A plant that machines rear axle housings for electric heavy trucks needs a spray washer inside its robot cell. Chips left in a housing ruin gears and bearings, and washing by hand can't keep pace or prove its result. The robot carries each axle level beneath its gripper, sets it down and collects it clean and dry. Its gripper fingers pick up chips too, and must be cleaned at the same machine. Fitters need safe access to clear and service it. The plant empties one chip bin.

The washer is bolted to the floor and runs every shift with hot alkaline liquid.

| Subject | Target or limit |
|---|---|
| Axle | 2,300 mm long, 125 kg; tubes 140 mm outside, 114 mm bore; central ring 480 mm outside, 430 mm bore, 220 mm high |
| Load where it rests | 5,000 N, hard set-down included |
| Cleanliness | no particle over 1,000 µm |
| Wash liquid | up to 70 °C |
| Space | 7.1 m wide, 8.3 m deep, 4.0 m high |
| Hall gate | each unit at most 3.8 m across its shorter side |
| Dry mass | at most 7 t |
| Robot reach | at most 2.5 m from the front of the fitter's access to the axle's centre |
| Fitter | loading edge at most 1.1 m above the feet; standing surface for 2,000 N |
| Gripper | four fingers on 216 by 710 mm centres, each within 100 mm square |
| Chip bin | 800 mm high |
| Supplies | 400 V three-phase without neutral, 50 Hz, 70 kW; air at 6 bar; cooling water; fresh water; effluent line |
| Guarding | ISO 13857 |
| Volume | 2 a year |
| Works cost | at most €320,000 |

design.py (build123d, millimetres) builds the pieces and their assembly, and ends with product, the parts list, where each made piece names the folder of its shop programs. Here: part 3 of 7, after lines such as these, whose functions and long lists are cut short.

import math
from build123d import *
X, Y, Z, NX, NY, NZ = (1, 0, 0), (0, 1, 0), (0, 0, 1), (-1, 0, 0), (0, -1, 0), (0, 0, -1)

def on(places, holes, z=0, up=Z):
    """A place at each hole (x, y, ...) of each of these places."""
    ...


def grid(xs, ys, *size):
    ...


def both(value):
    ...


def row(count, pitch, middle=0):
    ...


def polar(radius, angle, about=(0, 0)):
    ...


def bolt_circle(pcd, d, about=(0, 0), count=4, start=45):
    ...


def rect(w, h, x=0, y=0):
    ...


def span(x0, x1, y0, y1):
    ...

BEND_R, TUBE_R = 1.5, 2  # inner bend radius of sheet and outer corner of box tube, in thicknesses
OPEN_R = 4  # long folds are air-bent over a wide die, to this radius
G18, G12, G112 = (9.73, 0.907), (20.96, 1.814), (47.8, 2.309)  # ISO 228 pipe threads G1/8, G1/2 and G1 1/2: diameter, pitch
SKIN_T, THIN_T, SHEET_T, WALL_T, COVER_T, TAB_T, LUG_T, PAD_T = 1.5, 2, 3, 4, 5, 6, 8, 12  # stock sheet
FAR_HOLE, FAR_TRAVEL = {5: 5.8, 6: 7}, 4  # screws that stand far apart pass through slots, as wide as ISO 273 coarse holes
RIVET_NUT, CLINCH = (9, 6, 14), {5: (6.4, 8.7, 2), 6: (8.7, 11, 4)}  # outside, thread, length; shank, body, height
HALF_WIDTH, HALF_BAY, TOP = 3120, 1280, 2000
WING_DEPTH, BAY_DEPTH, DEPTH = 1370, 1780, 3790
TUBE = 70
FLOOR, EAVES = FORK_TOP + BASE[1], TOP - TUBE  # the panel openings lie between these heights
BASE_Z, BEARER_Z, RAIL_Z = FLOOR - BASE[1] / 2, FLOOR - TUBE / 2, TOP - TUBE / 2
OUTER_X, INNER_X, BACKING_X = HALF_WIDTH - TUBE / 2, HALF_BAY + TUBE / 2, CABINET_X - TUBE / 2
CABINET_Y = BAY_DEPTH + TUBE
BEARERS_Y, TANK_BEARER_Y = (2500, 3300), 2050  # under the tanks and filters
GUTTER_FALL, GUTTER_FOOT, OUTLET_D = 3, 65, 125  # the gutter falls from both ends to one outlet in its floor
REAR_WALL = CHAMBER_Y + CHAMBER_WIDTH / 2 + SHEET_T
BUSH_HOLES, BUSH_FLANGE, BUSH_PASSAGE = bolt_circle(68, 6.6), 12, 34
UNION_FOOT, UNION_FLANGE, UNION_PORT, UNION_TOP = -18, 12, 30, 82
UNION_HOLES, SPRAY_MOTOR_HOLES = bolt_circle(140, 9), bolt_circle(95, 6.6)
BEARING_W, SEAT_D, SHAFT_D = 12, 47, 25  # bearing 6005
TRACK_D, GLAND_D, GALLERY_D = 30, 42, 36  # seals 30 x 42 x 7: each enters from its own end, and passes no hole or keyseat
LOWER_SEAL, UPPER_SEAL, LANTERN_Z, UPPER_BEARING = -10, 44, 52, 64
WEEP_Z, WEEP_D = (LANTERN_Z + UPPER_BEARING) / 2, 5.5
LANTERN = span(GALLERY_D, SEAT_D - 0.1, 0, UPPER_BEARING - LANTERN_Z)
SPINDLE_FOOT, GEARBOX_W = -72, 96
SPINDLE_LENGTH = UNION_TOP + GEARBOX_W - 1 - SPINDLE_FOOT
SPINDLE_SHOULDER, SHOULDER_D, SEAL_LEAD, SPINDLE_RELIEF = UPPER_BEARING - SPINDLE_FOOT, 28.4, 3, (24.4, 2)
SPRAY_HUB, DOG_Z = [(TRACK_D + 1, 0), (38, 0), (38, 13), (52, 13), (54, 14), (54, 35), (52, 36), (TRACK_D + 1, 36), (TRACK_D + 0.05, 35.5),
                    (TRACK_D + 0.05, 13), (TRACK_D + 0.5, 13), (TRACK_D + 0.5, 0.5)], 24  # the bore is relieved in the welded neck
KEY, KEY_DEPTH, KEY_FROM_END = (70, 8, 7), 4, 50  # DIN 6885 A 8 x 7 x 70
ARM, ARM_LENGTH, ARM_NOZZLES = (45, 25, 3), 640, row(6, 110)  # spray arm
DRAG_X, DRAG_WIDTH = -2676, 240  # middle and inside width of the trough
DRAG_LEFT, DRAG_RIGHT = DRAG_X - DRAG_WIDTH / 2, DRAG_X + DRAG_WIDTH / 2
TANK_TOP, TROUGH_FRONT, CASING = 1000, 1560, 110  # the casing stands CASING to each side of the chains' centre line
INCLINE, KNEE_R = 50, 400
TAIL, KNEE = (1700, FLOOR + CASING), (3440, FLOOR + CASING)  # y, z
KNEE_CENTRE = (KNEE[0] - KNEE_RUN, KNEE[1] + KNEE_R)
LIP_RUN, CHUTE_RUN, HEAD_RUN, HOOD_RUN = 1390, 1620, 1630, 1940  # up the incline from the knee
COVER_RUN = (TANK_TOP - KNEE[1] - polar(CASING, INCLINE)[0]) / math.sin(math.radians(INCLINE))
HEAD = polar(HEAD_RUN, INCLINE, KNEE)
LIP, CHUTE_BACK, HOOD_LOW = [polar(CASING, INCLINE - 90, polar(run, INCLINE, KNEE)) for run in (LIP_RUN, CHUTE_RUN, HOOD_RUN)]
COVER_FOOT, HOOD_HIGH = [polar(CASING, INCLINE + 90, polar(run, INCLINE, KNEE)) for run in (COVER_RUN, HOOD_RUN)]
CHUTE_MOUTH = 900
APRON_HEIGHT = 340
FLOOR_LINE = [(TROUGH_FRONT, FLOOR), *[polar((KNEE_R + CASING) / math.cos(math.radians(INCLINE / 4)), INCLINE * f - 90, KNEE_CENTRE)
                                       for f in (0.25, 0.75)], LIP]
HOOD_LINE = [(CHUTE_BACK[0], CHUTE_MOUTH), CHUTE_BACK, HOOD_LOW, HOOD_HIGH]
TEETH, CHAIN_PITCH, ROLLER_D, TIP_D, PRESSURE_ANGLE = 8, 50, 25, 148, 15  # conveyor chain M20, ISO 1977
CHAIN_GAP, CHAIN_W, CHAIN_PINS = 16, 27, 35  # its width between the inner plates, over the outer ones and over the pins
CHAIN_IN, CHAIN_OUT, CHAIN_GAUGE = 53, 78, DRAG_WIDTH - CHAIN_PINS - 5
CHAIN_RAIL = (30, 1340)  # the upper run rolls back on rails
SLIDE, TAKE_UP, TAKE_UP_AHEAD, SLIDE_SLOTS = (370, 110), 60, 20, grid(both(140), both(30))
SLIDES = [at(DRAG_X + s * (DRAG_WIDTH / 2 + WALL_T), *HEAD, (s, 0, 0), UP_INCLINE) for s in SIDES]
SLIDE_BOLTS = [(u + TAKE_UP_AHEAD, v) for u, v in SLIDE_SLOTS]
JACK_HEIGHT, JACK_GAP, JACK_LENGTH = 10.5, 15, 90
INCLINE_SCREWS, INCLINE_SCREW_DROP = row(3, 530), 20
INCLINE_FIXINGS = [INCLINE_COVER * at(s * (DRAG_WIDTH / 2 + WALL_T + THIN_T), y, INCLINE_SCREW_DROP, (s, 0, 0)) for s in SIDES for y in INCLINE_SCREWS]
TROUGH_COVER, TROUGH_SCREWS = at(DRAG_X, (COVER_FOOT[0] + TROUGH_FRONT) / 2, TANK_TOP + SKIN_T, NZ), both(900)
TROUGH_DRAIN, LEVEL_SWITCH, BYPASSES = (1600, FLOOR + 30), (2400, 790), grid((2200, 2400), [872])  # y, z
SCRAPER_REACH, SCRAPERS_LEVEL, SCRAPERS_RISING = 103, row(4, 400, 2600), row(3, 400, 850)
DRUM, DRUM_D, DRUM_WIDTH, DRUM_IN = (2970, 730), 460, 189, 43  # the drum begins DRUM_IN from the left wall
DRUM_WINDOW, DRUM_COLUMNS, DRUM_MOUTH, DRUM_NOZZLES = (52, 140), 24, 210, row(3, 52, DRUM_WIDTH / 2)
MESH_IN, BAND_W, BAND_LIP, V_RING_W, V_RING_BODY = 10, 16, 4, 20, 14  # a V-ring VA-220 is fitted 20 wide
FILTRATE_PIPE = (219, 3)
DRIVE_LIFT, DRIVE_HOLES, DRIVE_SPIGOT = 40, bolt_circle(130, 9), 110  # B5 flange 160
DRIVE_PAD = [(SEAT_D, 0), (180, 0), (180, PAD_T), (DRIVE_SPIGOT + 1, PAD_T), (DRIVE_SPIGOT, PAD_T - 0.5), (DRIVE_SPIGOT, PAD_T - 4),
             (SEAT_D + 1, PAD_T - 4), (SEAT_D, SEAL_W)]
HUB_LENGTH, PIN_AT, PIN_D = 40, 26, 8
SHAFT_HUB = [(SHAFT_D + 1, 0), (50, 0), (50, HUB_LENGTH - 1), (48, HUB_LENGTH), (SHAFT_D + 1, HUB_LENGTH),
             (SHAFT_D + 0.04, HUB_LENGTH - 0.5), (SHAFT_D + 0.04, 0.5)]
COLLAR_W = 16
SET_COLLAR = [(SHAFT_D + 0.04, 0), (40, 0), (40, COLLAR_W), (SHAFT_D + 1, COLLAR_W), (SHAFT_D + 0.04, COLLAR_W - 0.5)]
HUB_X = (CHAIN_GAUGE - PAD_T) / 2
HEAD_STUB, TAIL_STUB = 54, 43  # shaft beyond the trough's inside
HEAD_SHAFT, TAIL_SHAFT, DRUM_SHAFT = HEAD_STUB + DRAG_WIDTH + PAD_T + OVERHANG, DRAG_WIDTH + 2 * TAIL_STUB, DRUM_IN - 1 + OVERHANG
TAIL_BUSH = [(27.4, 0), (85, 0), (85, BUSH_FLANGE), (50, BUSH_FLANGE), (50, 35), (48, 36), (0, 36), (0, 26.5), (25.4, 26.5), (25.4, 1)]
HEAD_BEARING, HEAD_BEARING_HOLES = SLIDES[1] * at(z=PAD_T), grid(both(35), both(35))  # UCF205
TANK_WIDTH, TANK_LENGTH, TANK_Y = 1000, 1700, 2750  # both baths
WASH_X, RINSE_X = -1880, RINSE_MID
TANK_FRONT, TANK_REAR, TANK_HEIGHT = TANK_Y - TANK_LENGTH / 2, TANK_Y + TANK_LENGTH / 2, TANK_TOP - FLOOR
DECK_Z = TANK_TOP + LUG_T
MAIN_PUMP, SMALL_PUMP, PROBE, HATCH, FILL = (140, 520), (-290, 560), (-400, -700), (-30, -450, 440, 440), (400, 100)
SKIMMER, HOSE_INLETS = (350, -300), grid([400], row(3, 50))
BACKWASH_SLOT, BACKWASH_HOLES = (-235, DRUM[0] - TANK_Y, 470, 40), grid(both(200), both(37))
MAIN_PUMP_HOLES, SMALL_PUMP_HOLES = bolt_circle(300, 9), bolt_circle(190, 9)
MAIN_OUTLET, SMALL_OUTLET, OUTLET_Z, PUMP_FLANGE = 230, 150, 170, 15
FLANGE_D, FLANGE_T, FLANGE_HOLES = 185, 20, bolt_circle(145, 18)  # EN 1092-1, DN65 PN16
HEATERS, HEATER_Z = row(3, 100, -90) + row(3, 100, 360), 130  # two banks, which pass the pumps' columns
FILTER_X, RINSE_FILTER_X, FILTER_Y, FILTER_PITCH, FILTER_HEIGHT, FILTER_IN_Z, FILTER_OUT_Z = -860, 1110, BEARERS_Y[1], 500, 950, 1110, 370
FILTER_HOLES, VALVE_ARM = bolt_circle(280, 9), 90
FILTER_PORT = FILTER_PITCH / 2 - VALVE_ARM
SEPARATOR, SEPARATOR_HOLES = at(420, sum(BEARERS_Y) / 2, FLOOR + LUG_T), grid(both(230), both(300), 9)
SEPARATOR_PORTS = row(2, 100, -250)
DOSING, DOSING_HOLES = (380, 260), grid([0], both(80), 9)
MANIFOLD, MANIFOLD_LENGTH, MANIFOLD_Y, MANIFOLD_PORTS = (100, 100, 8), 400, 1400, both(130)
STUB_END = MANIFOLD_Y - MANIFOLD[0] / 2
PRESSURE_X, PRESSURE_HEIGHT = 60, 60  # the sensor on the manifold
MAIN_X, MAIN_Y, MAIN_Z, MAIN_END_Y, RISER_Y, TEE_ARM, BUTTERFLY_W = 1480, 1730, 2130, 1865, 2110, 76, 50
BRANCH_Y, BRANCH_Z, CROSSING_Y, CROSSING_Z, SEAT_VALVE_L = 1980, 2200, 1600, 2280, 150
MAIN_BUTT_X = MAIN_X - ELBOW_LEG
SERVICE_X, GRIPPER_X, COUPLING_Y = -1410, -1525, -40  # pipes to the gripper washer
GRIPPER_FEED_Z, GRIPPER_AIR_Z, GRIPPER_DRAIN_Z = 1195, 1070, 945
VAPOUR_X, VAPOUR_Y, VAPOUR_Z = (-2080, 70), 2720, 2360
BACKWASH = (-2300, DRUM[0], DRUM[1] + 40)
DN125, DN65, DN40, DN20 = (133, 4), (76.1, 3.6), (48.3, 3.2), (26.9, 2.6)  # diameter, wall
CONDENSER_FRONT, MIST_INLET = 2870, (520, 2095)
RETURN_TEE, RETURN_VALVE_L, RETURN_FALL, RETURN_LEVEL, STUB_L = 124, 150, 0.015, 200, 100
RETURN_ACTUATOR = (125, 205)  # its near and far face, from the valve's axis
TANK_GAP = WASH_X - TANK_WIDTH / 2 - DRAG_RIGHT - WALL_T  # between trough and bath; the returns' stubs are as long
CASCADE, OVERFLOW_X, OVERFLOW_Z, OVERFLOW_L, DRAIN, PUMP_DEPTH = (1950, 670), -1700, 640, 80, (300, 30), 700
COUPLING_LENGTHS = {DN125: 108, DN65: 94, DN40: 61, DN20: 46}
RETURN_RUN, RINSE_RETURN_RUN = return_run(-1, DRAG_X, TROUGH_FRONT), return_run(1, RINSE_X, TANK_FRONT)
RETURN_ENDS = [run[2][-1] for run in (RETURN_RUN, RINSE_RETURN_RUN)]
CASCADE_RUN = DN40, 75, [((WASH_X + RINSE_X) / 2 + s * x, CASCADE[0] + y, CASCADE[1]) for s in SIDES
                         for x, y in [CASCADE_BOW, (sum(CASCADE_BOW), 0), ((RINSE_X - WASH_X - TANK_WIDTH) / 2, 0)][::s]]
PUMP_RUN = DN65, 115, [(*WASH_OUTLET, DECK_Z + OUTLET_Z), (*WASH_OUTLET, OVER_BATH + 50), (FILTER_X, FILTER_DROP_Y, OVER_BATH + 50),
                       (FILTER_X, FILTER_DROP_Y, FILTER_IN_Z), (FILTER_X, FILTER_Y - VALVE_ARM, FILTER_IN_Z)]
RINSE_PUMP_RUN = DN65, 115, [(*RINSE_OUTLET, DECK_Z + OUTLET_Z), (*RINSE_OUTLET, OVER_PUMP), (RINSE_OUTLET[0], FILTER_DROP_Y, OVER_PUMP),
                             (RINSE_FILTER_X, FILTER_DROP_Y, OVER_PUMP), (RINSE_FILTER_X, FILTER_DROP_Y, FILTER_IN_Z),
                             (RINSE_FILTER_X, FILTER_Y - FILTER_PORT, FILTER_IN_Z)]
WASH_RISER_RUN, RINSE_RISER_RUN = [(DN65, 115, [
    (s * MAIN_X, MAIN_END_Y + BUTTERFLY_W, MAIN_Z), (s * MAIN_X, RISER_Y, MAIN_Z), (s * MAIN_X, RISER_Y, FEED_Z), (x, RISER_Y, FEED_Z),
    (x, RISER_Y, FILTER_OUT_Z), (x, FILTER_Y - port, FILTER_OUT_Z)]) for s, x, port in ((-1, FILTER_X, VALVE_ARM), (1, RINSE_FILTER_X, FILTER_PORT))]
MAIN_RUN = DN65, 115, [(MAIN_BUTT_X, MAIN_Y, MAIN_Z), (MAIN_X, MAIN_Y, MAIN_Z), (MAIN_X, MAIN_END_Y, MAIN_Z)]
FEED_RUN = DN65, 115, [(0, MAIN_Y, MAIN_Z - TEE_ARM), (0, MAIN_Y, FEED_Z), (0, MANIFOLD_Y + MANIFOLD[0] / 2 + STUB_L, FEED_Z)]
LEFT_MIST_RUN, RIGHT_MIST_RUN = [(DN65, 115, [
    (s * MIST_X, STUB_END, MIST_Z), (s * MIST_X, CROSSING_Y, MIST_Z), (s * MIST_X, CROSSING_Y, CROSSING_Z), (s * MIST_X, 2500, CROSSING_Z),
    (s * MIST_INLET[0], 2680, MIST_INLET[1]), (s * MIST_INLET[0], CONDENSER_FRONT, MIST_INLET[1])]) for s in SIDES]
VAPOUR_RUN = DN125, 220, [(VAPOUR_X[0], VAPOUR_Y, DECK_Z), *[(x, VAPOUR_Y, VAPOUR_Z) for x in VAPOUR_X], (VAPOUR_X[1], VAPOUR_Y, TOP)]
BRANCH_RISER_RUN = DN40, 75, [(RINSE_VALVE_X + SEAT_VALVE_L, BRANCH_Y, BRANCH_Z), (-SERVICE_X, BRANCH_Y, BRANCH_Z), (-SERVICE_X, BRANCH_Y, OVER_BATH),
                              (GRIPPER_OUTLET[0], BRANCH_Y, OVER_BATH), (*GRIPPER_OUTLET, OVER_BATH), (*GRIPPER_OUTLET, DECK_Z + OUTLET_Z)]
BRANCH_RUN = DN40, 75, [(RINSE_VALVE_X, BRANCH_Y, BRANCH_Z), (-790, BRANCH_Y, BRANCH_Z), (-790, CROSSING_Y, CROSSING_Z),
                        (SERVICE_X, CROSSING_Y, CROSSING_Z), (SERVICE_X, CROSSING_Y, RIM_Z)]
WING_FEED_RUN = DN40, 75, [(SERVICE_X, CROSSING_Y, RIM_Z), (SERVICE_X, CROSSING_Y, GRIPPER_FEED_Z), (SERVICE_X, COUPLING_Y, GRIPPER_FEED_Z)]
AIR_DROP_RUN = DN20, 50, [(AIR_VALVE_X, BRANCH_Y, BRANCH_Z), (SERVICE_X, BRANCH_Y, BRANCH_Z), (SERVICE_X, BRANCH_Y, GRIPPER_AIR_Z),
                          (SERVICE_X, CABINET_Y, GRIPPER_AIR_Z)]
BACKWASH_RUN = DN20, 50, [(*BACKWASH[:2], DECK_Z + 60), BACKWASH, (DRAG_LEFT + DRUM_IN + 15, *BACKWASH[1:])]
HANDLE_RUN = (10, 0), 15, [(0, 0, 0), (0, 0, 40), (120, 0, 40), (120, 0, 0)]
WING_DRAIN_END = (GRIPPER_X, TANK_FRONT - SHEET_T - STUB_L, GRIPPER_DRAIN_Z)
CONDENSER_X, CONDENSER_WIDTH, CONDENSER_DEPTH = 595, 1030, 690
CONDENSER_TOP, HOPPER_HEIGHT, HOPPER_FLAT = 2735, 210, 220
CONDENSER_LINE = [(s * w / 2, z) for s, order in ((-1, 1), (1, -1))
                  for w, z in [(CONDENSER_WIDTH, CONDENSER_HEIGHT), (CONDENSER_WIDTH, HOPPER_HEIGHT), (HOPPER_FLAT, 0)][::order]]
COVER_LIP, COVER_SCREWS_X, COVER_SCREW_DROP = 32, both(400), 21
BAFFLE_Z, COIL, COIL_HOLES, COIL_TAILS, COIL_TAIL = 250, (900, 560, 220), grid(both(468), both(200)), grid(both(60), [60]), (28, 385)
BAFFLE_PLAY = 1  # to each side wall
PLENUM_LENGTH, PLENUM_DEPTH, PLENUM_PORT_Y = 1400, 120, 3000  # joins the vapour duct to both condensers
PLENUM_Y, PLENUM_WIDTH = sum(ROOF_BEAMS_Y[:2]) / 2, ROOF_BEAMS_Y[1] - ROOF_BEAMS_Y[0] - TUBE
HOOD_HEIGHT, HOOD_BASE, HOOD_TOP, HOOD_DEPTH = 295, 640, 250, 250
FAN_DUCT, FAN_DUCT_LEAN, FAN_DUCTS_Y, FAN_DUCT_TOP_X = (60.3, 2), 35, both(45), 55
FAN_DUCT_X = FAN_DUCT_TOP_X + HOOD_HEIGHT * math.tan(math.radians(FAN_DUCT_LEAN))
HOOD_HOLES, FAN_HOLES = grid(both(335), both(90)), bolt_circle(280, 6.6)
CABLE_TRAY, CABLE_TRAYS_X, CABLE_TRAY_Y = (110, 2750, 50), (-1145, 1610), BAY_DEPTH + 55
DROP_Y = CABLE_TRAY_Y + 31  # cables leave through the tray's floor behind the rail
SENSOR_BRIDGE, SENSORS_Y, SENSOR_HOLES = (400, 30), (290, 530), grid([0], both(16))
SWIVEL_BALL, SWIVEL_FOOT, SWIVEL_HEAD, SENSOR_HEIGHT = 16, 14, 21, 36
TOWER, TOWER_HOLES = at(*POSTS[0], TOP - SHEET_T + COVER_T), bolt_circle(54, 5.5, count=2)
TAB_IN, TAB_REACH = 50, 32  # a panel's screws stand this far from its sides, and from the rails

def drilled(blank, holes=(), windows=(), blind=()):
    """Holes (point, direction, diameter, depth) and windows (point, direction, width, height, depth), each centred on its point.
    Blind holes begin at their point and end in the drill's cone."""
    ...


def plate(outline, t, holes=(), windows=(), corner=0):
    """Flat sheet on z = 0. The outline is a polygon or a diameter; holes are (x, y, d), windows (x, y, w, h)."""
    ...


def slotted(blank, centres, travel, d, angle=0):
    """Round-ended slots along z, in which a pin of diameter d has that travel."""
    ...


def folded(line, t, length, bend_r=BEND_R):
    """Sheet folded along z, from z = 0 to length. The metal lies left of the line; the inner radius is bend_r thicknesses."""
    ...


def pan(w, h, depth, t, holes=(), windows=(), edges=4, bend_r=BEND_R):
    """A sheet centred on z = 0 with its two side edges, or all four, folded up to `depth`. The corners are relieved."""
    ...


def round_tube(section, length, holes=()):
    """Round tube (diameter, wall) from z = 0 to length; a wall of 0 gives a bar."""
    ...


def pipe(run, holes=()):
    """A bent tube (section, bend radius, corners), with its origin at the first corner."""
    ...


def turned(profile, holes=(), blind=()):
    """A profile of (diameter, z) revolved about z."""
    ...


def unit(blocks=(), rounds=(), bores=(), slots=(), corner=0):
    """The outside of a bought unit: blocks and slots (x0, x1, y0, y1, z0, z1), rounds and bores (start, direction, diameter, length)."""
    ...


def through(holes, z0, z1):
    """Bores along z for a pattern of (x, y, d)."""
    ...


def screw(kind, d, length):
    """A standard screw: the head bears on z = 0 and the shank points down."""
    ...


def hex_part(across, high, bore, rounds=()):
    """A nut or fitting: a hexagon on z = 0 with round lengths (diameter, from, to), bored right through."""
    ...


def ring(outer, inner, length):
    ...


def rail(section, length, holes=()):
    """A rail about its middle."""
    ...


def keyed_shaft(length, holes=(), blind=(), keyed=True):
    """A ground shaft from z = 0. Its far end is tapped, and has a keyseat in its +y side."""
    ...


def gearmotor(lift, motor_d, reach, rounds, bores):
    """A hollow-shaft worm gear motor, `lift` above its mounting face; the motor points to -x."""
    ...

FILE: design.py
def make_lantern_ring():
    """Holds the upper seal down, and lets its leakage out to the weep holes."""
    return turned(LANTERN, [((0, 0, WEEP_Z - LANTERN_Z), (*polar(1, angle), 0), WEEP_D + 1, 60) for angle in range(0, 180, 30)])


def make_spindle():
    """Bored from below up to the cross hole in the union. The end screw clamps inner ring, spacer and hollow shaft against its shoulder."""
    port = UNION_PORT - SPINDLE_FOOT
    with BuildPart() as part:
        add(keyed_shaft(SPINDLE_LENGTH))
        add(turned([(0, 0), (SHOULDER_D, 0), (TRACK_D, SEAL_LEAD), (TRACK_D, SPINDLE_SHOULDER - SEAL_LEAD), (SHOULDER_D, SPINDLE_SHOULDER),
                    (0, SPINDLE_SHOULDER)]))
        with Locations((0, 0, SPINDLE_SHOULDER)):
            add(ring(TRACK_D, *SPINDLE_RELIEF), mode=Mode.SUBTRACT)
    return drilled(part.part, [((0, 0, port), X, 11, 40), ((0, 0, DOG_Z), X, 5.8, 40)], blind=[((0, 0, 0), Z, 14, port + 10)])


def make_spray_hub():
    return turned(SPRAY_HUB, [((0, 0, DOG_Z), X, 8, 60)])


def make_dog_screw():
    """Its point enters a hole in the spindle, and takes the arm's torque and thrust."""
    return unit(rounds=[((0, 0, 0), Z, 8, 12), ((0, 0, 0), NZ, 5.5, 4)], bores=[((0, 0, 12), NZ, 4, 4)])


def make_spray_arm():
    return rail(ARM, ARM_LENGTH, [((0, ARM[1] / 2, 0), Y, 14, 10)] + [((0, -ARM[1] / 2, z), Y, G18[0], 10) for z in ARM_NOZZLES])


def make_arm_cap():
    return plate(rect(*ARM[:2]), SHEET_T, corner=6)


def make_arm_nozzle():
    return hex_part(13, 7, 1.8, [(G18[0], -6, 0), (11, 7, 15)])


def make_key():
    with BuildPart() as part:
        with BuildSketch():
            SlotOverall(*KEY[:2])
        extrude(amount=KEY[2])
    return part.part


def make_spray_gearmotor():
    return gearmotor(0, 115, 260, [((0, 0, 0), NZ, SEAT_D - 0.1, UNION_TOP - UPPER_BEARING - BEARING_W - 0.3)],
                     through([(x, y, 6) for x, y, _ in SPRAY_MOTOR_HOLES], 0, 13))


def make_spray_output():
    """The gearbox's hollow shaft, with its keyway."""
    return drilled(ring(40, SHAFT_D + 0.04, GEARBOX_W), windows=[((0, SHAFT_D / 2, GEARBOX_W / 2), Z, KEY[1], 6.6, GEARBOX_W)])


def make_spray_motor_bolt():
    return screw("ISO4017", 6, 20)


def make_home_disc():
    """Holds the spindle up in the gearbox; its hole passes the home sensor once a turn."""
    return plate(180, WALL_T, [(0, 0, 9), (0, -75, 14)])


def make_shaft_end_screw():
    return screw("ISO7380", 8, 20)


def make_home_bracket():
    return drilled(folded([(-97, 0), (-97, 140), (-62, 140)][::-1], WALL_T, 30), [((-75, 140, 15), Y, 8.5, 12)])


def make_home_sensor():
    return turned(span(0, 8, -12, 36))


def make_sensor_nut():
    return hex_part(13, 4, 8)


def make_hose_valve():
    return unit(rounds=[((0, 0, -11), Z, G12[0], 11), ((0, 0, 0), Z, 30, 150), ((0, 0, 150), Z, 17, 25),
                        ((0, 10, 80), (0, 1, 0.5), 24, 60), ((0, 55, 102), (0, 1, 0.5), 70, 70)], bores=[((0, 0, -11), Z, 12, 190)])


# ================================================================ Chip drag and drum filter
def trough_side(holes):
    outline = [*FLOOR_LINE[:-1], polar(-2 * SHEET_T, INCLINE, LIP), (LIP[0] - SHEET_T, CHUTE_MOUTH), *HOOD_LINE, COVER_FOOT, (TROUGH_FRONT, TANK_TOP)]
    fixings = [(place.position.Y, place.position.Z, d) for places, d in ((on(SLIDES[:1], SLIDE_BOLTS), 9), (INCLINE_FIXINGS[:3], 6)) for place in places]
    return slotted(plate(outline, WALL_T, [*holes, *fixings, (*TAIL, SHAFT_D + 8)]), [polar(TAKE_UP_AHEAD, INCLINE, HEAD)], TAKE_UP, SHAFT_D + 8, INCLINE)


def chain_loop(r):
    """The face inside a line that keeps r from the drag's centre line."""
    turns = (-90, INCLINE / 2 - 90, INCLINE - 90)
    with BuildSketch(mode=Mode.PRIVATE) as sketch:
        with BuildLine():
            for side in (r, -r):
                knee = [polar(KNEE_R + side, angle, KNEE_CENTRE) for angle in turns]
                Line(polar(side, -90, TAIL), knee[0])
                ThreePointArc(*knee)
                Line(knee[2], polar(side, INCLINE - 90, HEAD))
            for centre, way in ((TAIL, 180), (HEAD, INCLINE)):
                ThreePointArc(*[polar(r, way + turn, centre) for turn in (-90, 0, 90)])
        make_face()
    return sketch.sketch


def chain_shoe(radius):
    """Holds a run of chain down in the knee."""
    with BuildPart() as part:
        with BuildSketch(Plane.XZ):
            Polygon(*span(radius - TAB_T, radius, 0, CHAIN_RAIL[0]), align=None)
        revolve(axis=Axis.Z, revolution_arc=INCLINE)
    return part.part


def flanged_gearmotor():
    return gearmotor(DRIVE_LIFT, 130, 270, [((0, 0, 0), Z, 160, 10), ((0, 0, 0), Z, 90, DRIVE_LIFT), ((0, 0, 0), NZ, DRIVE_SPIGOT - 0.04, 3.5)],
                     through(DRIVE_HOLES, 0, 10) + [((0, 0, -4), Z, 70, DRIVE_LIFT + 4)])


def make_trough_drive_side():
    return trough_side([(*DRUM, SHAFT_D + 8), (*LEVEL_SWITCH, 16)])


def make_trough_outlet_side():
    return trough_side([(*DRUM, DRUM_MOUTH), (*TROUGH_DRAIN, 34), *[(y, z, OUTLET_D) for y, z in BYPASSES]])


def make_trough_floor():
    return folded(FLOOR_LINE, SHEET_T, DRAG_WIDTH)


def make_trough_end():
    return plate(span(*both(DRAG_WIDTH / 2 + WALL_T), 0, TANK_TOP - FLOOR), SHEET_T, [(0, RETURN_ENDS[0][2] - FLOOR, OUTLET_D)])


def make_discharge_hood():
    return folded(HOOD_LINE, SHEET_T, DRAG_WIDTH)


def make_chute_front():
    return plate(span(*both(DRAG_WIDTH / 2), 0, round(LIP[1] - CHUTE_MOUTH) - 6), SHEET_T)


def make_chute_guard():
    """ISO 13857: square openings of 40 want 200 mm to the danger, and the scrapers pass 440 mm above."""
    return plate(rect(DRAG_WIDTH, CHUTE_BACK[0] - SHEET_T - LIP[0]), SHEET_T, windows=grid(row(5, 46), row(3, 46), 40, 40))


def make_incline_cover():
    """Unscrews, and lays the incline and the head sprockets open."""
    cover = pan(DRAG_WIDTH + 2 * (WALL_T + THIN_T), round(HOOD_RUN - COVER_RUN) - 4, 32, THIN_T, edges=2)
    return drilled(cover, [((0, y, INCLINE_SCREW_DROP), X, 7, 2 * DRAG_WIDTH) for y in INCLINE_SCREWS])


def make_trough_cover():
    """A fixed guard, screwed down over the drum and the chains."""
    holes = grid(both(DRAG_WIDTH / 2 - TAB_REACH), TROUGH_SCREWS, 7)
    return pan(DRAG_WIDTH + 24, round(COVER_FOOT[0] - TROUGH_FRONT) - 10, 25, SKIN_T, holes, edges=2, bend_r=OPEN_R)


def make_level_switch():
    """Reports a blinded drum before the trough spills into the bypass."""
    return unit(rounds=[((0, 0, 0), NZ, 16, 10), ((0, 0, 0), NZ, 10, 25), ((0, 0, 0), Z, 30, 60)])


def make_drag_apron():
    """Closes the panel's notch under the incline."""
    return plate(span(*both(DRAG_WIDTH / 2 + 12), 0, APRON_HEIGHT), SHEET_T)


def make_lower_chain_shoe():
    return chain_shoe(KNEE_R + CHAIN_IN - 1)


def make_upper_chain_shoe():
    return chain_shoe(KNEE_R - CHAIN_OUT - 1)


def make_chain_rail():
    return plate(rect(*CHAIN_RAIL), TAB_T)


def make_drive_pad():
    return turned(DRIVE_PAD, [((x, y, 0), Z, 8, 3 * PAD_T) for x, y, _ in DRIVE_HOLES])


def make_sprocket():
    """Each gap is a round seat and two straight flanks, which lean back so that a roller swings in and out about its neighbour."""
    seat_r, flare = (ROLLER_D + 1) / 2, 180 / TEETH + PRESSURE_ANGLE
    foot = polar(seat_r, 90 + flare)
    tip = polar(ROLLER_D, flare, foot)
    with BuildPart() as part:
        with BuildSketch():
            Circle(TIP_D / 2)
            with PolarLocations(CHAIN_PITCH / 2 / math.sin(math.pi / TEETH), TEETH):
                Circle(seat_r, mode=Mode.SUBTRACT)
                Polygon((foot[0], -foot[1]), (tip[0], -tip[1]), tip, foot, align=None, mode=Mode.SUBTRACT)
            Circle(SHAFT_D / 2 + 0.5, mode=Mode.SUBTRACT)
        extrude(amount=PAD_T)
    return part.part


def make_shaft_hub():
    return turned(SHAFT_HUB, [((0, 0, PIN_AT), X, PIN_D, 60)])


def make_hub_pin():
    return round_tube((PIN_D, 1.5), 50)


def make_head_shaft():
    return keyed_shaft(HEAD_SHAFT, [((0, 0, z), X, PIN_D, 30) for z in row(2, 2 * (HUB_X - PIN_AT), HEAD_STUB + DRAG_WIDTH / 2)])


def make_tail_shaft():
    return keyed_shaft(TAIL_SHAFT, [((0, 0, z), X, PIN_D, 30) for z in row(2, 2 * (HUB_X - PIN_AT), TAIL_SHAFT / 2)], keyed=False)


def make_drum_shaft():
    return keyed_shaft(DRUM_SHAFT, [((0, 0, PIN_AT - 1), X, PIN_D, 30)])


def make_tail_bush():
    """A blind bush, so that the trough stays tight under the liquid."""
    return turned(TAIL_BUSH, [((x, y, 0), Z, d, 3 * BUSH_FLANGE) for x, y, d in BUSH_HOLES])


def make_bearing_pad():
    """A take-up slide: the head bearing is bolted to one, and the drive pad is welded to the other."""
    holes = [(0, 0, 40)] + [(x, y, 10) for x, y in HEAD_BEARING_HOLES]
    return slotted(plate(rect(*SLIDE), PAD_T, holes, corner=12), SLIDE_SLOTS, TAKE_UP, 9)


def make_nut_plate():
    """Welded behind a wall, it gives a bolt its thread."""
    return plate(rect(50, 30), LUG_T, [(0, 0, 8)])


def make_jack_lug():
    return plate(span(-20, 20, -JACK_HEIGHT, 14), PAD_T, [(0, 0, 10)])


def make_jack_screw():
    return screw("ISO4017", 10, JACK_LENGTH)


def make_jack_nut():
    return hex_part(16, 8.4, 10)


def make_head_bearing():
    return unit([(-47.5, 47.5, -47.5, 47.5, 0, 14)], [((0, 0, 0), Z, 68, 27)],
                through([(0, 0, 34.1)] + [(x, y, 11.5) for x, y in HEAD_BEARING_HOLES], 0, 27), corner=12)


def make_head_bearing_ring():
    return drilled(ring(34, SHAFT_D, 35), [((0, -15, 30), Y, 6, 10)])


def make_head_bearing_bolt():
    return screw("ISO4017", 10, 25)


def make_drag_chain():
    with BuildPart() as part:
        extrude(chain_loop(CHAIN_OUT), amount=CHAIN_W / 2, both=True)
        extrude(chain_loop(CHAIN_IN), amount=CHAIN_W / 2, both=True, mode=Mode.SUBTRACT)
        extrude(chain_loop(TIP_D / 2 + 0.1), amount=CHAIN_GAP / 2, both=True, mode=Mode.SUBTRACT)
    return part.part


def make_scraper():
    """Its folded ears are welded to the chains' link plates."""
    return pan(CHAIN_GAUGE - CHAIN_W, SCRAPER_REACH - CHAIN_IN, 40, WALL_T, edges=2)


def make_drag_gearmotor():
    return flanged_gearmotor()


def make_drag_output():
    return make_spray_output()


def make_drum_gearmotor():
    return flanged_gearmotor()


def make_drum_output():
    return make_spray_output()


def make_drive_bolt():
    return screw("ISO4017", 8, 20)


def make_set_collar():
    """The end screw draws the gearbox's hollow shaft against it."""
    return turned(SET_COLLAR, [((0, -18, COLLAR_W / 2), Y, 6, 16)])


def make_set_screw():
    return unit(rounds=[((0, 0, 0), NZ, 6, 8)], bores=[((0, 0, 0), NZ, 3, 3)])


def make_shaft_end_washer():
    return plate(38, WALL_T, [(0, 0, 9)])


def make_drum_shell():
    """A cage for the mesh, with 0.17 m2 of windows."""
    columns = bolt_circle(DRUM_D, 0, count=DRUM_COLUMNS, start=180 / DRUM_COLUMNS)
    return drilled(round_tube((DRUM_D, THIN_T), DRUM_WIDTH), windows=[((x, y, DRUM_WIDTH / 2), (x, y, 0), *DRUM_WINDOW, 12) for x, y, _ in columns])


def make_drum_disc():
    return plate(DRUM_D - 2 * THIN_T - 0.2, WALL_T)


def make_drum_ring():
    return plate(DRUM_D - 2 * THIN_T - 0.2, WALL_T, [(0, 0, DRUM_MOUTH)])


def make_drum_neck():
    return round_tube(FILTRATE_PIPE, V_RING_BODY)


def make_drum_mesh():
    return ring(DRUM_D + 1.4, DRUM_D + 0.6, DRUM_WIDTH - 2 * MESH_IN)


def make_mesh_band():
    """Its outer edge is drawn down onto the shell, over the cut end of the mesh."""
    return unit([(DRUM_D / 2 + 1, DRUM_D / 2 + 11, -12, 12, 0, BAND_W)], [((0, 0, 0), Z, DRUM_D + 3, BAND_W)],
                [((0, 0, 0), Z, DRUM_D, BAND_W), ((0, 0, BAND_LIP), Z, DRUM_D + 1.4, BAND_W)])


def make_drum_seal():
    """Stretched over the drum's neck, it lifts out with the drum. Its lip is sprung against the trough's wall, and follows wear."""
    d = FILTRATE_PIPE[0]
    return turned([(d, 0), (d + 20, 0), (d + 20, 10), (d + 8, 12), (d + 32, V_RING_W - 2), (d + 30, V_RING_W + 0.3), (d, V_RING_BODY)])


# ================================================================ Baths, pumps, filters and pipes
def tank(ports):
    """Floor and long walls; a port is (side, y, z, diameter)."""
    shell = pan(TANK_WIDTH, TANK_LENGTH, TANK_HEIGHT, WALL_T, edges=2)
    return drilled(shell, [((s * TANK_WIDTH / 2, y - TANK_Y, z - FLOOR), X, d, 10) for s, y, z, d in ports])


def tank_end(holes):
    return plate(span(*both(TANK_WIDTH / 2), 0, TANK_HEIGHT), SHEET_T, holes)


def tank_cover(holes, windows=()):
    holes = holes + [(*MAIN_PUMP, 200), (*SMALL_PUMP, 140), (*PROBE, 16)]
    for (x, y), pattern in ((MAIN_PUMP, MAIN_PUMP_HOLES), (SMALL_PUMP, SMALL_PUMP_HOLES)):
        holes += [(x + u, y + v, 8) for u, v, _ in pattern]
    return plate(rect(TANK_WIDTH + 20, TANK_LENGTH + 26), LUG_T, holes, [HATCH, *windows], corner=10)


def pump(holes, column_d, motor_d, motor_length, outlet, outlet_d, outlet_top=OUTLET_Z):
    """A vertical immersed pump on its flange; the outlet turns upward beside the motor."""
    flange_d, stool, neck = 2 * math.hypot(*holes[0][:2]) + 30, 200, 70
    fins = [((x, y, stool + 20), Z, d, motor_length - 90) for x, y, d in bolt_circle(motor_d - 18, 12, count=16, start=10)]
    return unit([(-55, 55, -motor_d / 2 - 55, 0, stool + 50, stool + 160)],
                [((0, 0, 0), NZ, column_d, PUMP_DEPTH), ((0, 0, 0), Z, flange_d, PUMP_FLANGE), ((0, 0, 0), Z, column_d - 20, stool),
                 ((0, 0, stool), Z, motor_d - 16, motor_length - 10), ((0, 0, stool + motor_length), NZ, motor_d, 80), *fins,
                 ((0, 0, neck), X, outlet_d - 8, outlet), ((outlet, 0, 25), Z, outlet_d, outlet_top - 25)],
                [((0, 0, -PUMP_DEPTH), Z, column_d - 50, PUMP_DEPTH + 100), ((0, 0, neck), X, outlet_d - 20, outlet),
                 ((outlet, 0, 35), Z, outlet_d - 8, OUTLET_Z), *through(holes, 0, PUMP_FLANGE)], corner=8)


def flanged_pump(motor_d, motor_length):
    """A main pump, whose outlet ends in a flange."""
    with BuildPart() as part:
        add(pump(MAIN_PUMP_HOLES, 190, motor_d, motor_length, MAIN_OUTLET, DN65[0], OUTLET_Z - THIN_T))
        with Locations((MAIN_OUTLET, 0, OUTLET_Z - THIN_T - FLANGE_T)):
            add(plate(FLANGE_D, FLANGE_T, [(0, 0, 70), *FLANGE_HOLES]))
    return part.part


def coupling(section):
    """Two bolts draw it shut over the butt of two pipes. A toothed ring under each rim bites into its pipe, and holds the thrust of 16 bar."""
    d, half = section[0], COUPLING_LENGTHS[section] / 2
    rims = [((0, 0, z), Z, d + 22, 10) for z in (-half, half - 10)]
    bolts = [((-20, d / 2 + 14, z), X, 9, 40) for z in both(half / 3)]
    return unit([(-8, 8, d / 2, d / 2 + 20, 10 - half, half - 10)], [((0, 0, -half), Z, d + 16, 2 * half), *rims, *bolts], [((0, 0, -half), Z, d, 2 * half)])


def pipe_stay(section, reach, half):
    """A plate whose saddle takes a quarter of the pipe; its foot lies `reach` from the pipe's centre."""
    with BuildPart() as part:
        with BuildSketch():
            Polygon((-half, -reach), (half, -reach), (half, -half), (0, 0), (-half, -half), align=None)
            Circle(section[0] / 2 + 0.1, mode=Mode.SUBTRACT)
        extrude(amount=LUG_T)
    return part.part


def seat_valve(section, actuator_d):
    """A weld-end angle seat valve along z; its actuator leans toward +y and +z."""
    (d, wall), lean = section, (0, 1, 1)
    return unit(rounds=[((0, 0, 0), Z, d, SEAT_VALVE_L), ((0, 0, 20), Z, d + 10, SEAT_VALVE_L - 40), ((0, 0, 50), lean, 0.7 * d, 120),
                        ((0, 80, 130), lean, actuator_d, 100)], bores=[((0, 0, 0), Z, d - 2 * wall, SEAT_VALVE_L)])


def tee_passages(d, arm):
    return [((-arm, 0, 0), X, d, 2 * arm), ((0, 0, 0), NY, d - 0.5, arm)]


def make_wash_tank():
    return tank([(-1, *DRUM, DRUM_MOUTH), (1, *CASCADE, 41), *[(-1, y, z, OUTLET_D) for y, z in BYPASSES]])


def make_rinse_tank():
    return tank([(-1, *CASCADE, 41)])

def make_wash_tank_front():
    return tank_end([(GRIPPER_X - WASH_X, GRIPPER_DRAIN_Z - FLOOR, 68), (OVERFLOW_X - WASH_X, OVERFLOW_Z - FLOOR, 41), (*DRAIN, 34)])


def make_rinse_tank_front():
    return tank_end([(0, RETURN_ENDS[1][2] - FLOOR, OUTLET_D), (*DRAIN, 34)])


def make_wash_tank_rear():
    return tank_end(grid(HEATERS, [HEATER_Z], 49))


def make_rinse_tank_rear():
    return tank_end(grid(HEATERS[::2], [HEATER_Z], 49))


def make_wash_tank_cover():
    fixings = [(x + u, y + v, d) for (x, y, *_), pattern, d in ((SKIMMER, SMALL_PUMP_HOLES, 8), (BACKWASH_SLOT, BACKWASH_HOLES, 6)) for u, v, *_ in pattern]
    return tank_cover([(VAPOUR_X[0] - WASH_X, VAPOUR_Y - TANK_Y, 124), (*SKIMMER, 140), *[(x, y, 28) for x, y in HOSE_INLETS], *fixings], [BACKWASH_SLOT])


def make_rinse_tank_cover():
    return tank_cover([(*FILL, G12[0])])


def make_tank_lagging():
    return plate(rect(TANK_LENGTH - 100, TANK_HEIGHT - 60), 40)


def make_hatch():
    return pan(HATCH[2] + 40, HATCH[3] + 40, 20, THIN_T)


def make_handle():
    return pipe(HANDLE_RUN)


def make_drain_valve():
    return unit([(-10, 110, 38, 44, 30, 50)], [((0, 0, 0), Z, 42.4, 80), ((0, 0, 20), Z, 56, 40), ((0, 0, 40), Y, 14, 40)], [((0, 0, 0), Z, 34, 80)])


def make_heater_socket():
    return ring(56, G112[0], 30)


def make_heater():
    elements = [((x, y, -20), NZ, d, 800) for x, y, d in bolt_circle(28, 10, count=3)]
    return unit(rounds=[((0, 0, 0), NZ, G112[0], 20), ((0, 0, 0), Z, 65, 15), ((0, 0, 15), Z, 95, 65), *elements])


def make_bath_probe():
    """Reaches past the heaters, down to the pumps' intakes"""
    return unit(rounds=[((0, 0, 0), NZ, 16, 10), ((0, 0, 0), NZ, 9, PUMP_DEPTH), ((0, 0, 0), Z, 40, 90)])


def make_wash_pump():
    return flanged_pump(270, 440)


def make_rinse_pump():
    return flanged_pump(220, 370)


def make_pipe_flange():
    return plate(FLANGE_D, FLANGE_T, [(0, 0, DN65[0] + 0.2), *FLANGE_HOLES])


def make_flange_gasket():
    return plate(FLANGE_D, THIN_T, [(0, 0, 69), *FLANGE_HOLES])


def make_flange_bolt():
    return screw("ISO4017", 16, 65)


def make_small_pump():
    """One backwashes the drum, the other feeds the gripper washer."""
    return pump(SMALL_PUMP_HOLES, 130, 160, 260, SMALL_OUTLET, DN40[0])


def make_plant_bolt():
    return screw("ISO4017", 8, 25)


def make_filter_plate():
    return plate(rect(320, 320), LUG_T, [(x, y, 8) for x, y, _ in FILTER_HOLES], corner=20)


def make_bag_filter():
    ports, top = [z - FLOOR - LUG_T for z in (FILTER_IN_Z, FILTER_OUT_Z)], FILTER_HEIGHT
    eye_bolts = [((x, y, top - 40), Z, d, 110) for x, y, d in bolt_circle(255, 22)]
    return unit(rounds=[((0, 0, 0), Z, 310, PUMP_FLANGE), ((0, 0, 0), Z, 219, top), ((0, 0, top), Z, 290, 30), *eye_bolts,
                        *[((0, 0, z), X, DN65[0], FILTER_PORT) for z in ports]],
                bores=[((0, 0, 0), Z, 211, 60), ((0, 0, 70), Z, 211, top - 70), *[((0, 0, z), X, 68, FILTER_PORT) for z in ports],
                       *through(FILTER_HOLES, 0, PUMP_FLANGE)])


def make_changeover_valve():
    return unit([(-45, 45, -90, 90, 90, 180)], [*tee_passages(DN65[0], VALVE_ARM), ((0, 0, -55), Z, 125, 110), ((0, 0, 0), Z, 40, 95)],
                tee_passages(68, VALVE_ARM), corner=10)


def make_separator_plate():
    holes = [(x, y, 8) for x, y, _ in SEPARATOR_HOLES] + [(DOSING[0], DOSING[1] + y, 8) for _, y, _ in DOSING_HOLES]
    return plate(span(-270, 470, *both((BEARERS_Y[1] - BEARERS_Y[0]) / 2 + 15)), LUG_T, holes, corner=10)


def make_oil_separator():
    return unit([(-250, 250, -350, 350, 0, PUMP_FLANGE), (-200, 200, -340, 340, 0, 1000), (-210, 210, -350, 350, 1000, 1020)],
                [((-200, y, 920), NX, 26, 40) for y in SEPARATOR_PORTS], through(SEPARATOR_HOLES, 0, PUMP_FLANGE),
                [(-196, 196, -336, 336, 20, 1000)], corner=8)


def make_skimmer():
    """Its weir floats on the suction tube, and follows the bath 150 mm down."""
    level = OVERFLOW_Z - 20 - DECK_Z
    return unit(rounds=[((0, 0, 0), Z, 220, PUMP_FLANGE), ((0, 0, level - 220), Z, 22, 280 - level), ((0, 0, level), NZ, 130, 60)],
                bores=[((0, 0, level - 200), Z, 16, 260 - level), *through(bolt_circle(76, 40), level - 30, level), *through(SMALL_PUMP_HOLES, 0, PUMP_FLANGE)])


def make_dosing_pump():
    return unit([(-70, 70, -100, 100, 0, PUMP_FLANGE), (-70, 70, -60, 60, 0, 560)], [((0, 0, 560), Z, 90, 120)],
                through(DOSING_HOLES, 0, PUMP_FLANGE), corner=15)


def make_filtrate_pipe():
    return round_tube(FILTRATE_PIPE, TANK_GAP)


def make_bypass_pipe():
    """If the drum blinds, the trough spills through two of these into the bath, whose bag filters then take the dirt."""
    return round_tube(DN125, TANK_GAP)


def make_cascade_pipe():
    """The rinse bath overflows into the wash bath, 340 mm under the fill valve's mouth. The bow lets the hot pipe grow between the tanks."""
    return pipe(CASCADE_RUN)


def make_backwash_bar():
    """Reaches into the drum, where three overlapping fans spray up through the whole width of the mesh."""
    return pipe(BACKWASH_RUN, [((DRAG_LEFT + DRUM_IN + x, BACKWASH[1], BACKWASH[2] + DN20[0] / 2), Z, G18[0], 12) for x in DRUM_NOZZLES])


def make_backwash_plate():
    """Carries the bar, and covers the slot along which it is drawn back out of the drum and lifted away."""
    x, _, w, h = BACKWASH_SLOT
    return plate(rect(w + 40, h + 60), WALL_T, [(BACKWASH[0] - WASH_X - x, 0, DN20[0] + 0.2), *[(u, v, 6.6) for u, v in BACKWASH_HOLES]], corner=8)


def make_backwash_cap():
    return plate(DN20[0], SHEET_T)


def make_return_pipe():
    return pipe(RETURN_RUN)


def make_rinse_return_pipe():
    return pipe(RINSE_RETURN_RUN)


def make_return_valve():
    """The left one is open while washing, the right one while rinsing."""
    middle = RETURN_VALVE_L / 2
    return unit([(*RETURN_ACTUATOR, -70, 70, middle - 30, middle + 30)],
                [((0, 0, 0), Z, DN125[0], RETURN_VALVE_L), ((0, 0, middle - 15), Z, 210, 30), ((0, 0, middle), X, 26, RETURN_ACTUATOR[0] + 5)],
                [((0, 0, 0), Z, OUTLET_D, RETURN_VALVE_L)], corner=12)


def make_return_tee():
    return unit(rounds=tee_passages(DN125[0], RETURN_TEE), bores=tee_passages(OUTLET_D, RETURN_TEE))


def make_return_coupling():
    return coupling(DN125)


def make_pipe_stub():
    return round_tube(DN65, STUB_L)


def make_return_stay():
    return pipe_stay(DN125, 165, 60)


def make_main_stay():
    return pipe_stay(DN65, MAIN_Z - RAIL_Z, BAY_DEPTH - MAIN_Y)


def make_branch_stay():
    return pipe_stay(DN40, -SERVICE_X - INNER_X, 30)


def make_overflow_stub():
    return round_tube(DN40, OVERFLOW_L)


def make_fill_valve():
    return unit([(0, 70, -20, 20, 15, 60)], [((0, 0, -12), Z, G12[0], 12), ((0, 0, 0), Z, 34, 75), ((0, 0, 75), Z, 14, 25)],
                [((0, 0, -12), Z, 10, 112)], corner=5)


def make_pump_pipe():
    return pipe(PUMP_RUN)


def make_rinse_pump_pipe():
    return pipe(RINSE_PUMP_RUN)


def make_wash_riser():
    return pipe(WASH_RISER_RUN)


def make_rinse_riser():
    return pipe(RINSE_RISER_RUN)


def make_butterfly_valve():
    return unit([(85, 150, -70, 70, -5, 55)], [((0, 0, 0), Z, DN65[0], BUTTERFLY_W), ((0, 0, 10), Z, 145, 30), ((0, 0, 25), X, 26, 90)],
                [((0, 0, 0), Z, 68, BUTTERFLY_W)], corner=12)


def make_roof_main():
    return round_tube(DN65, MAIN_BUTT_X - TEE_ARM)


def make_main_elbow():
    return pipe(MAIN_RUN)


def make_main_tee():
    return unit(rounds=tee_passages(DN65[0], TEE_ARM), bores=tee_passages(68, TEE_ARM))


def make_feed_pipe():
    return pipe(FEED_RUN)


def make_manifold():
    """Passes the wash on to the spray bars, and carries the lances' valves, the lid's hose and the pressure sensor."""
    ports = [((0, MANIFOLD[1] / 2, x), Y, d, 20) for x, d in [(0, 16), (PRESSURE_X, 16), *grid(MANIFOLD_PORTS, G12[:1])]]
    return rail(MANIFOLD, MANIFOLD_LENGTH, [((0, 0, 0), X, 50, 120), *ports])


def make_manifold_cap():
    return plate(rect(*MANIFOLD[:2]), PAD_T, corner=TUBE_R * MANIFOLD[2])


def make_pressure_sensor():
    """Reports the spray's pressure. When a full bag lets it fall, the twin filter changes over."""
    return unit(rounds=[((0, 0, 0), NZ, 16, 10), ((0, 0, 0), Z, 30, PRESSURE_HEIGHT)])


def make_chamber_stub():
    return round_tube(DN65, STUB_END - REAR_WALL)


def make_left_mist_duct():
    return pipe(LEFT_MIST_RUN)


def make_right_mist_duct():
    return pipe(RIGHT_MIST_RUN)


def make_vapour_duct():
    return pipe(VAPOUR_RUN)


def make_branch_riser():
    return pipe(BRANCH_RISER_RUN)


def make_roof_branch():
    return pipe(BRANCH_RUN)


def make_wing_feed_pipe():
    return pipe(WING_FEED_RUN)


def make_air_drop_pipe():
    return pipe(AIR_DROP_RUN)


def make_wing_air_pipe():
    return round_tube(DN20, CABINET_Y - COUPLING_Y)


def make_wing_drain_pipe():
    return round_tube(DN65, WING_DRAIN_END[1] - COUPLING_Y)


def make_pipe_bracket():
    """Holds the gripper washer's three pipes to a post at each end of the wing."""
    pipes = ((SERVICE_X, GRIPPER_FEED_Z, DN40), (SERVICE_X, GRIPPER_AIR_Z, DN20), (GRIPPER_X, GRIPPER_DRAIN_Z, DN65))
    holes = [(x - GRIPPER_X, z - GRIPPER_DRAIN_Z, section[0] + 0.3) for x, z, section in pipes]
    return plate(span(-75, -GRIPPER_X - HALF_BAY - TUBE, -90, 310), COVER_T, holes)


def make_water_valve():
    return seat_valve(DN40, 95)


def make_air_valve():
    return seat_valve(DN20, 70)


def make_large_coupling():
    return coupling(DN65)


def make_medium_coupling():
    return coupling(DN40)


def make_small_coupling():
    return coupling(DN20)


# ================================================================ Condensers, fan, cable trays and sensors
def condenser_end(holes):
    return plate(CONDENSER_LINE, THIN_T, holes + grid(COVER_SCREWS_X, [CONDENSER_TOP - TOP - COVER_SCREW_DROP], CLINCH[5][0]))


def clinch_nut(d):
    shank, body, high = CLINCH[d]
    return turned([(d, -0.9), (shank, -0.9), (shank, 0), (body, 0), (body, high), (d, high)])


def make_plenum():
    return pan(PLENUM_WIDTH, PLENUM_LENGTH, PLENUM_DEPTH, THIN_T, [(0, 0, 21)], edges=2)


def make_plenum_end():
    return plate(span(*both(PLENUM_WIDTH / 2), -PLENUM_DEPTH, 0), THIN_T)


def make_plenum_top():
    ports = [(VAPOUR_X[1], VAPOUR_Y), *grid(both(CONDENSER_X), [PLENUM_PORT_Y])]
    return plate(rect(PLENUM_LENGTH + 20, PLENUM_WIDTH), SHEET_T, [(x, y - PLENUM_Y, 124) for x, y in ports])


def make_plenum_drain():
    return round_tube(DN20, 50)


def make_condenser_shell():
    shell = folded(CONDENSER_LINE, THIN_T, CONDENSER_DEPTH - 2 * THIN_T)
    return drilled(shell, [((0, 0, PLENUM_PORT_Y - CONDENSER_FRONT - THIN_T), Y, 124, 10)])


def make_condenser_front():
    return condenser_end([(CONDENSER_X - MIST_INLET[0], MIST_INLET[1] - TOP, 68)])


def make_condenser_rear():
    return condenser_end([(x, BAFFLE_Z + z, COIL_TAIL[0] + 8) for x, z in COIL_TAILS])


def make_condenser_baffle():
    """A deck across the whole box, above both inlets: its only opening lies under the coil."""
    outline = rect(CONDENSER_WIDTH - 2 * (THIN_T + BAFFLE_PLAY), CONDENSER_DEPTH - 2 * THIN_T)
    return plate(outline, WALL_T, [(x, y, 6) for x, y in COIL_HOLES], [(0, 0, COIL[0] - 40, COIL[1] - 40)])


def make_cooling_coil():
    """The demister pad lies on the fin pack, in one casing."""
    x, y, high = COIL[0] / 2, COIL[1] / 2, COIL[2]
    coil = unit([(-x, x, -y, y, 0, high), (-x - 32, x + 32, -y, y, 0, 5)], [((u, y, z), Y, COIL_TAIL[0], COIL_TAIL[1] - y) for u, z in COIL_TAILS],
                slots=[(u - 32, u + 32, 20 - y, y - 20, 0, high) for u in row(12, 72)])
    return slotted(coil, COIL_HOLES, FAR_TRAVEL, FAR_HOLE[6])


def make_coil_grommet():
    d = COIL_TAIL[0]
    return turned([(d, -6), (d + 8, -6), (d + 8, 0), (d + 16, 0), (d + 16, 3), (d, 3)])


def make_condenser_cover():
    holes = grid([FAN_DUCT_X - CONDENSER_X], FAN_DUCTS_Y, 54) + [(x - CONDENSER_X, y, CLINCH[6][0]) for x, y in HOOD_HOLES if x > 0]
    cover = pan(CONDENSER_WIDTH + 8, CONDENSER_DEPTH + 2 * SHEET_T, COVER_LIP, SHEET_T, holes)
    return drilled(cover, [((x, 0, COVER_SCREW_DROP), Y, 5.5, CONDENSER_DEPTH + 20) for x in COVER_SCREWS_X])


def make_clinch_nut():
    return clinch_nut(5)


def make_large_clinch_nut():
    return clinch_nut(6)


def make_hood_base():
    holes = grid(both(FAN_DUCT_X), FAN_DUCTS_Y, 54) + [(x, y, 6.6) for x, y in HOOD_HOLES]
    return plate(rect(HOOD_BASE + 60, HOOD_DEPTH + 10), WALL_T, holes, corner=10)


def make_hood_cheek():
    return plate([(-HOOD_BASE / 2, 0), (HOOD_BASE / 2, 0), (90, HOOD_HEIGHT), (-90, HOOD_HEIGHT)], SHEET_T)


def make_hood_top():
    holes = grid(both(FAN_DUCT_TOP_X), FAN_DUCTS_Y, 54) + [(x, y, 6) for x, y, _ in FAN_HOLES]
    return plate(rect(HOOD_TOP, HOOD_DEPTH), TAB_T, holes, corner=15)


def make_fan_duct():
    """A leaning tube with both ends cut level."""
    level = Vector(Z).rotate(Axis.Y, -FAN_DUCT_LEAN)
    with BuildPart() as part:
        with Locations((0, 0, -50)):
            add(round_tube(FAN_DUCT, 2 * HOOD_HEIGHT))
        split(bisect_by=Plane((0, 0, 0), z_dir=level))
        split(bisect_by=Plane(level * HOOD_HEIGHT, z_dir=-level))
    return part.part


def make_fan():
    fins = [((x, y, 260), Z, d, 150) for x, y, d in bolt_circle(158, 12, count=16, start=10)]
    return unit([(-115, 115, -115, 115, 0, WALL_T), (-170, -10, -175, 0, 55, 220), (-195, 15, -183, -175, 35, 240), (-135, 0, -45, 45, 290, 390)],
                [((0, 0, 0), Z, 210, 50), ((0, 0, 45), Z, 262, 180), ((0, 0, 225), Z, 195, 15), ((0, 0, 225), Z, 160, 245), ((0, 0, 400), Z, 178, 85), *fins],
                [((0, 0, 0), Z, 200, 60), ((0, 0, 50), Z, 254, 168), ((-90, -183, 138), Y, 140, 170), *through(FAN_HOLES, 0, WALL_T)], corner=12)


def make_hood_bolt():
    return screw("ISO4017", 6, 12)


def make_cable_tray():
    width, length, height = CABLE_TRAY
    tray = pan(*CABLE_TRAY, SKIN_T, windows=grid([DROP_Y - CABLE_TRAY_Y], row(5, 550), 28, 420), edges=2, bend_r=OPEN_R)
    return drilled(tray, windows=[((0, y, 0.55 * height), X, 50, 10, 2 * width) for y in row(27, 100)])


def make_sensor_bridge():
    holes = [(y - sum(SENSORS_Y) / 2, 0, 6) for y in SENSORS_Y]
    return pan(SENSOR_BRIDGE[0], 30, SENSOR_BRIDGE[1], WALL_T, holes, edges=2)


def make_swivel_foot():
    """The cup of a ball joint, on its stud."""
    with BuildPart() as part:
        add(turned([(0, -8), (6, -8), (6, 0), (21, 0), (21, SWIVEL_FOOT + 1), (0, SWIVEL_FOOT + 1)]))
        with Locations((0, 0, SWIVEL_FOOT)):
            Sphere(SWIVEL_BALL / 2 + 0.05, mode=Mode.SUBTRACT)
    return part.part


def make_swivel_head():
    with BuildPart() as part:
        add(unit([(-12, 12, -22, 22, SWIVEL_HEAD - 5, SWIVEL_HEAD)], [((0, 0, 0), Z, 5, SWIVEL_HEAD)],
                 through([(x, y, 4) for x, y in SENSOR_HOLES], 0, SWIVEL_HEAD), corner=4))
        Sphere(SWIVEL_BALL / 2)
    return part.part


def make_optical_sensor():
    """It looks along +x."""
    return unit([(-16, 16, -26, 26, 0, SENSOR_HEIGHT)], bores=through([(x, y, 4.5) for x, y in SENSOR_HOLES], 0, SENSOR_HEIGHT),
                slots=[(15, 16, -14, 14, 8, SENSOR_HEIGHT - 8)], corner=5)


def make_sensor_screw():
    return screw("ISO4762", 4, 40)


def make_tower_cap():
    return plate(rect(TUBE, TUBE), COVER_T, [(x, y, 5) for x, y, _ in TOWER_HOLES], corner=6)


def make_tower_foot():
    return unit(rounds=[((0, 0, 0), Z, 68, 5), ((0, 0, 0), Z, 28, 85), ((0, 0, 85), Z, 62, 22)], bores=through(TOWER_HOLES, 0, 5))


def make_tower_lamps():
    return unit(rounds=[((0, 0, 0), Z, 54, 228)] + [((0, 0, z), Z, 60, 72) for z in (0, 76, 152)])
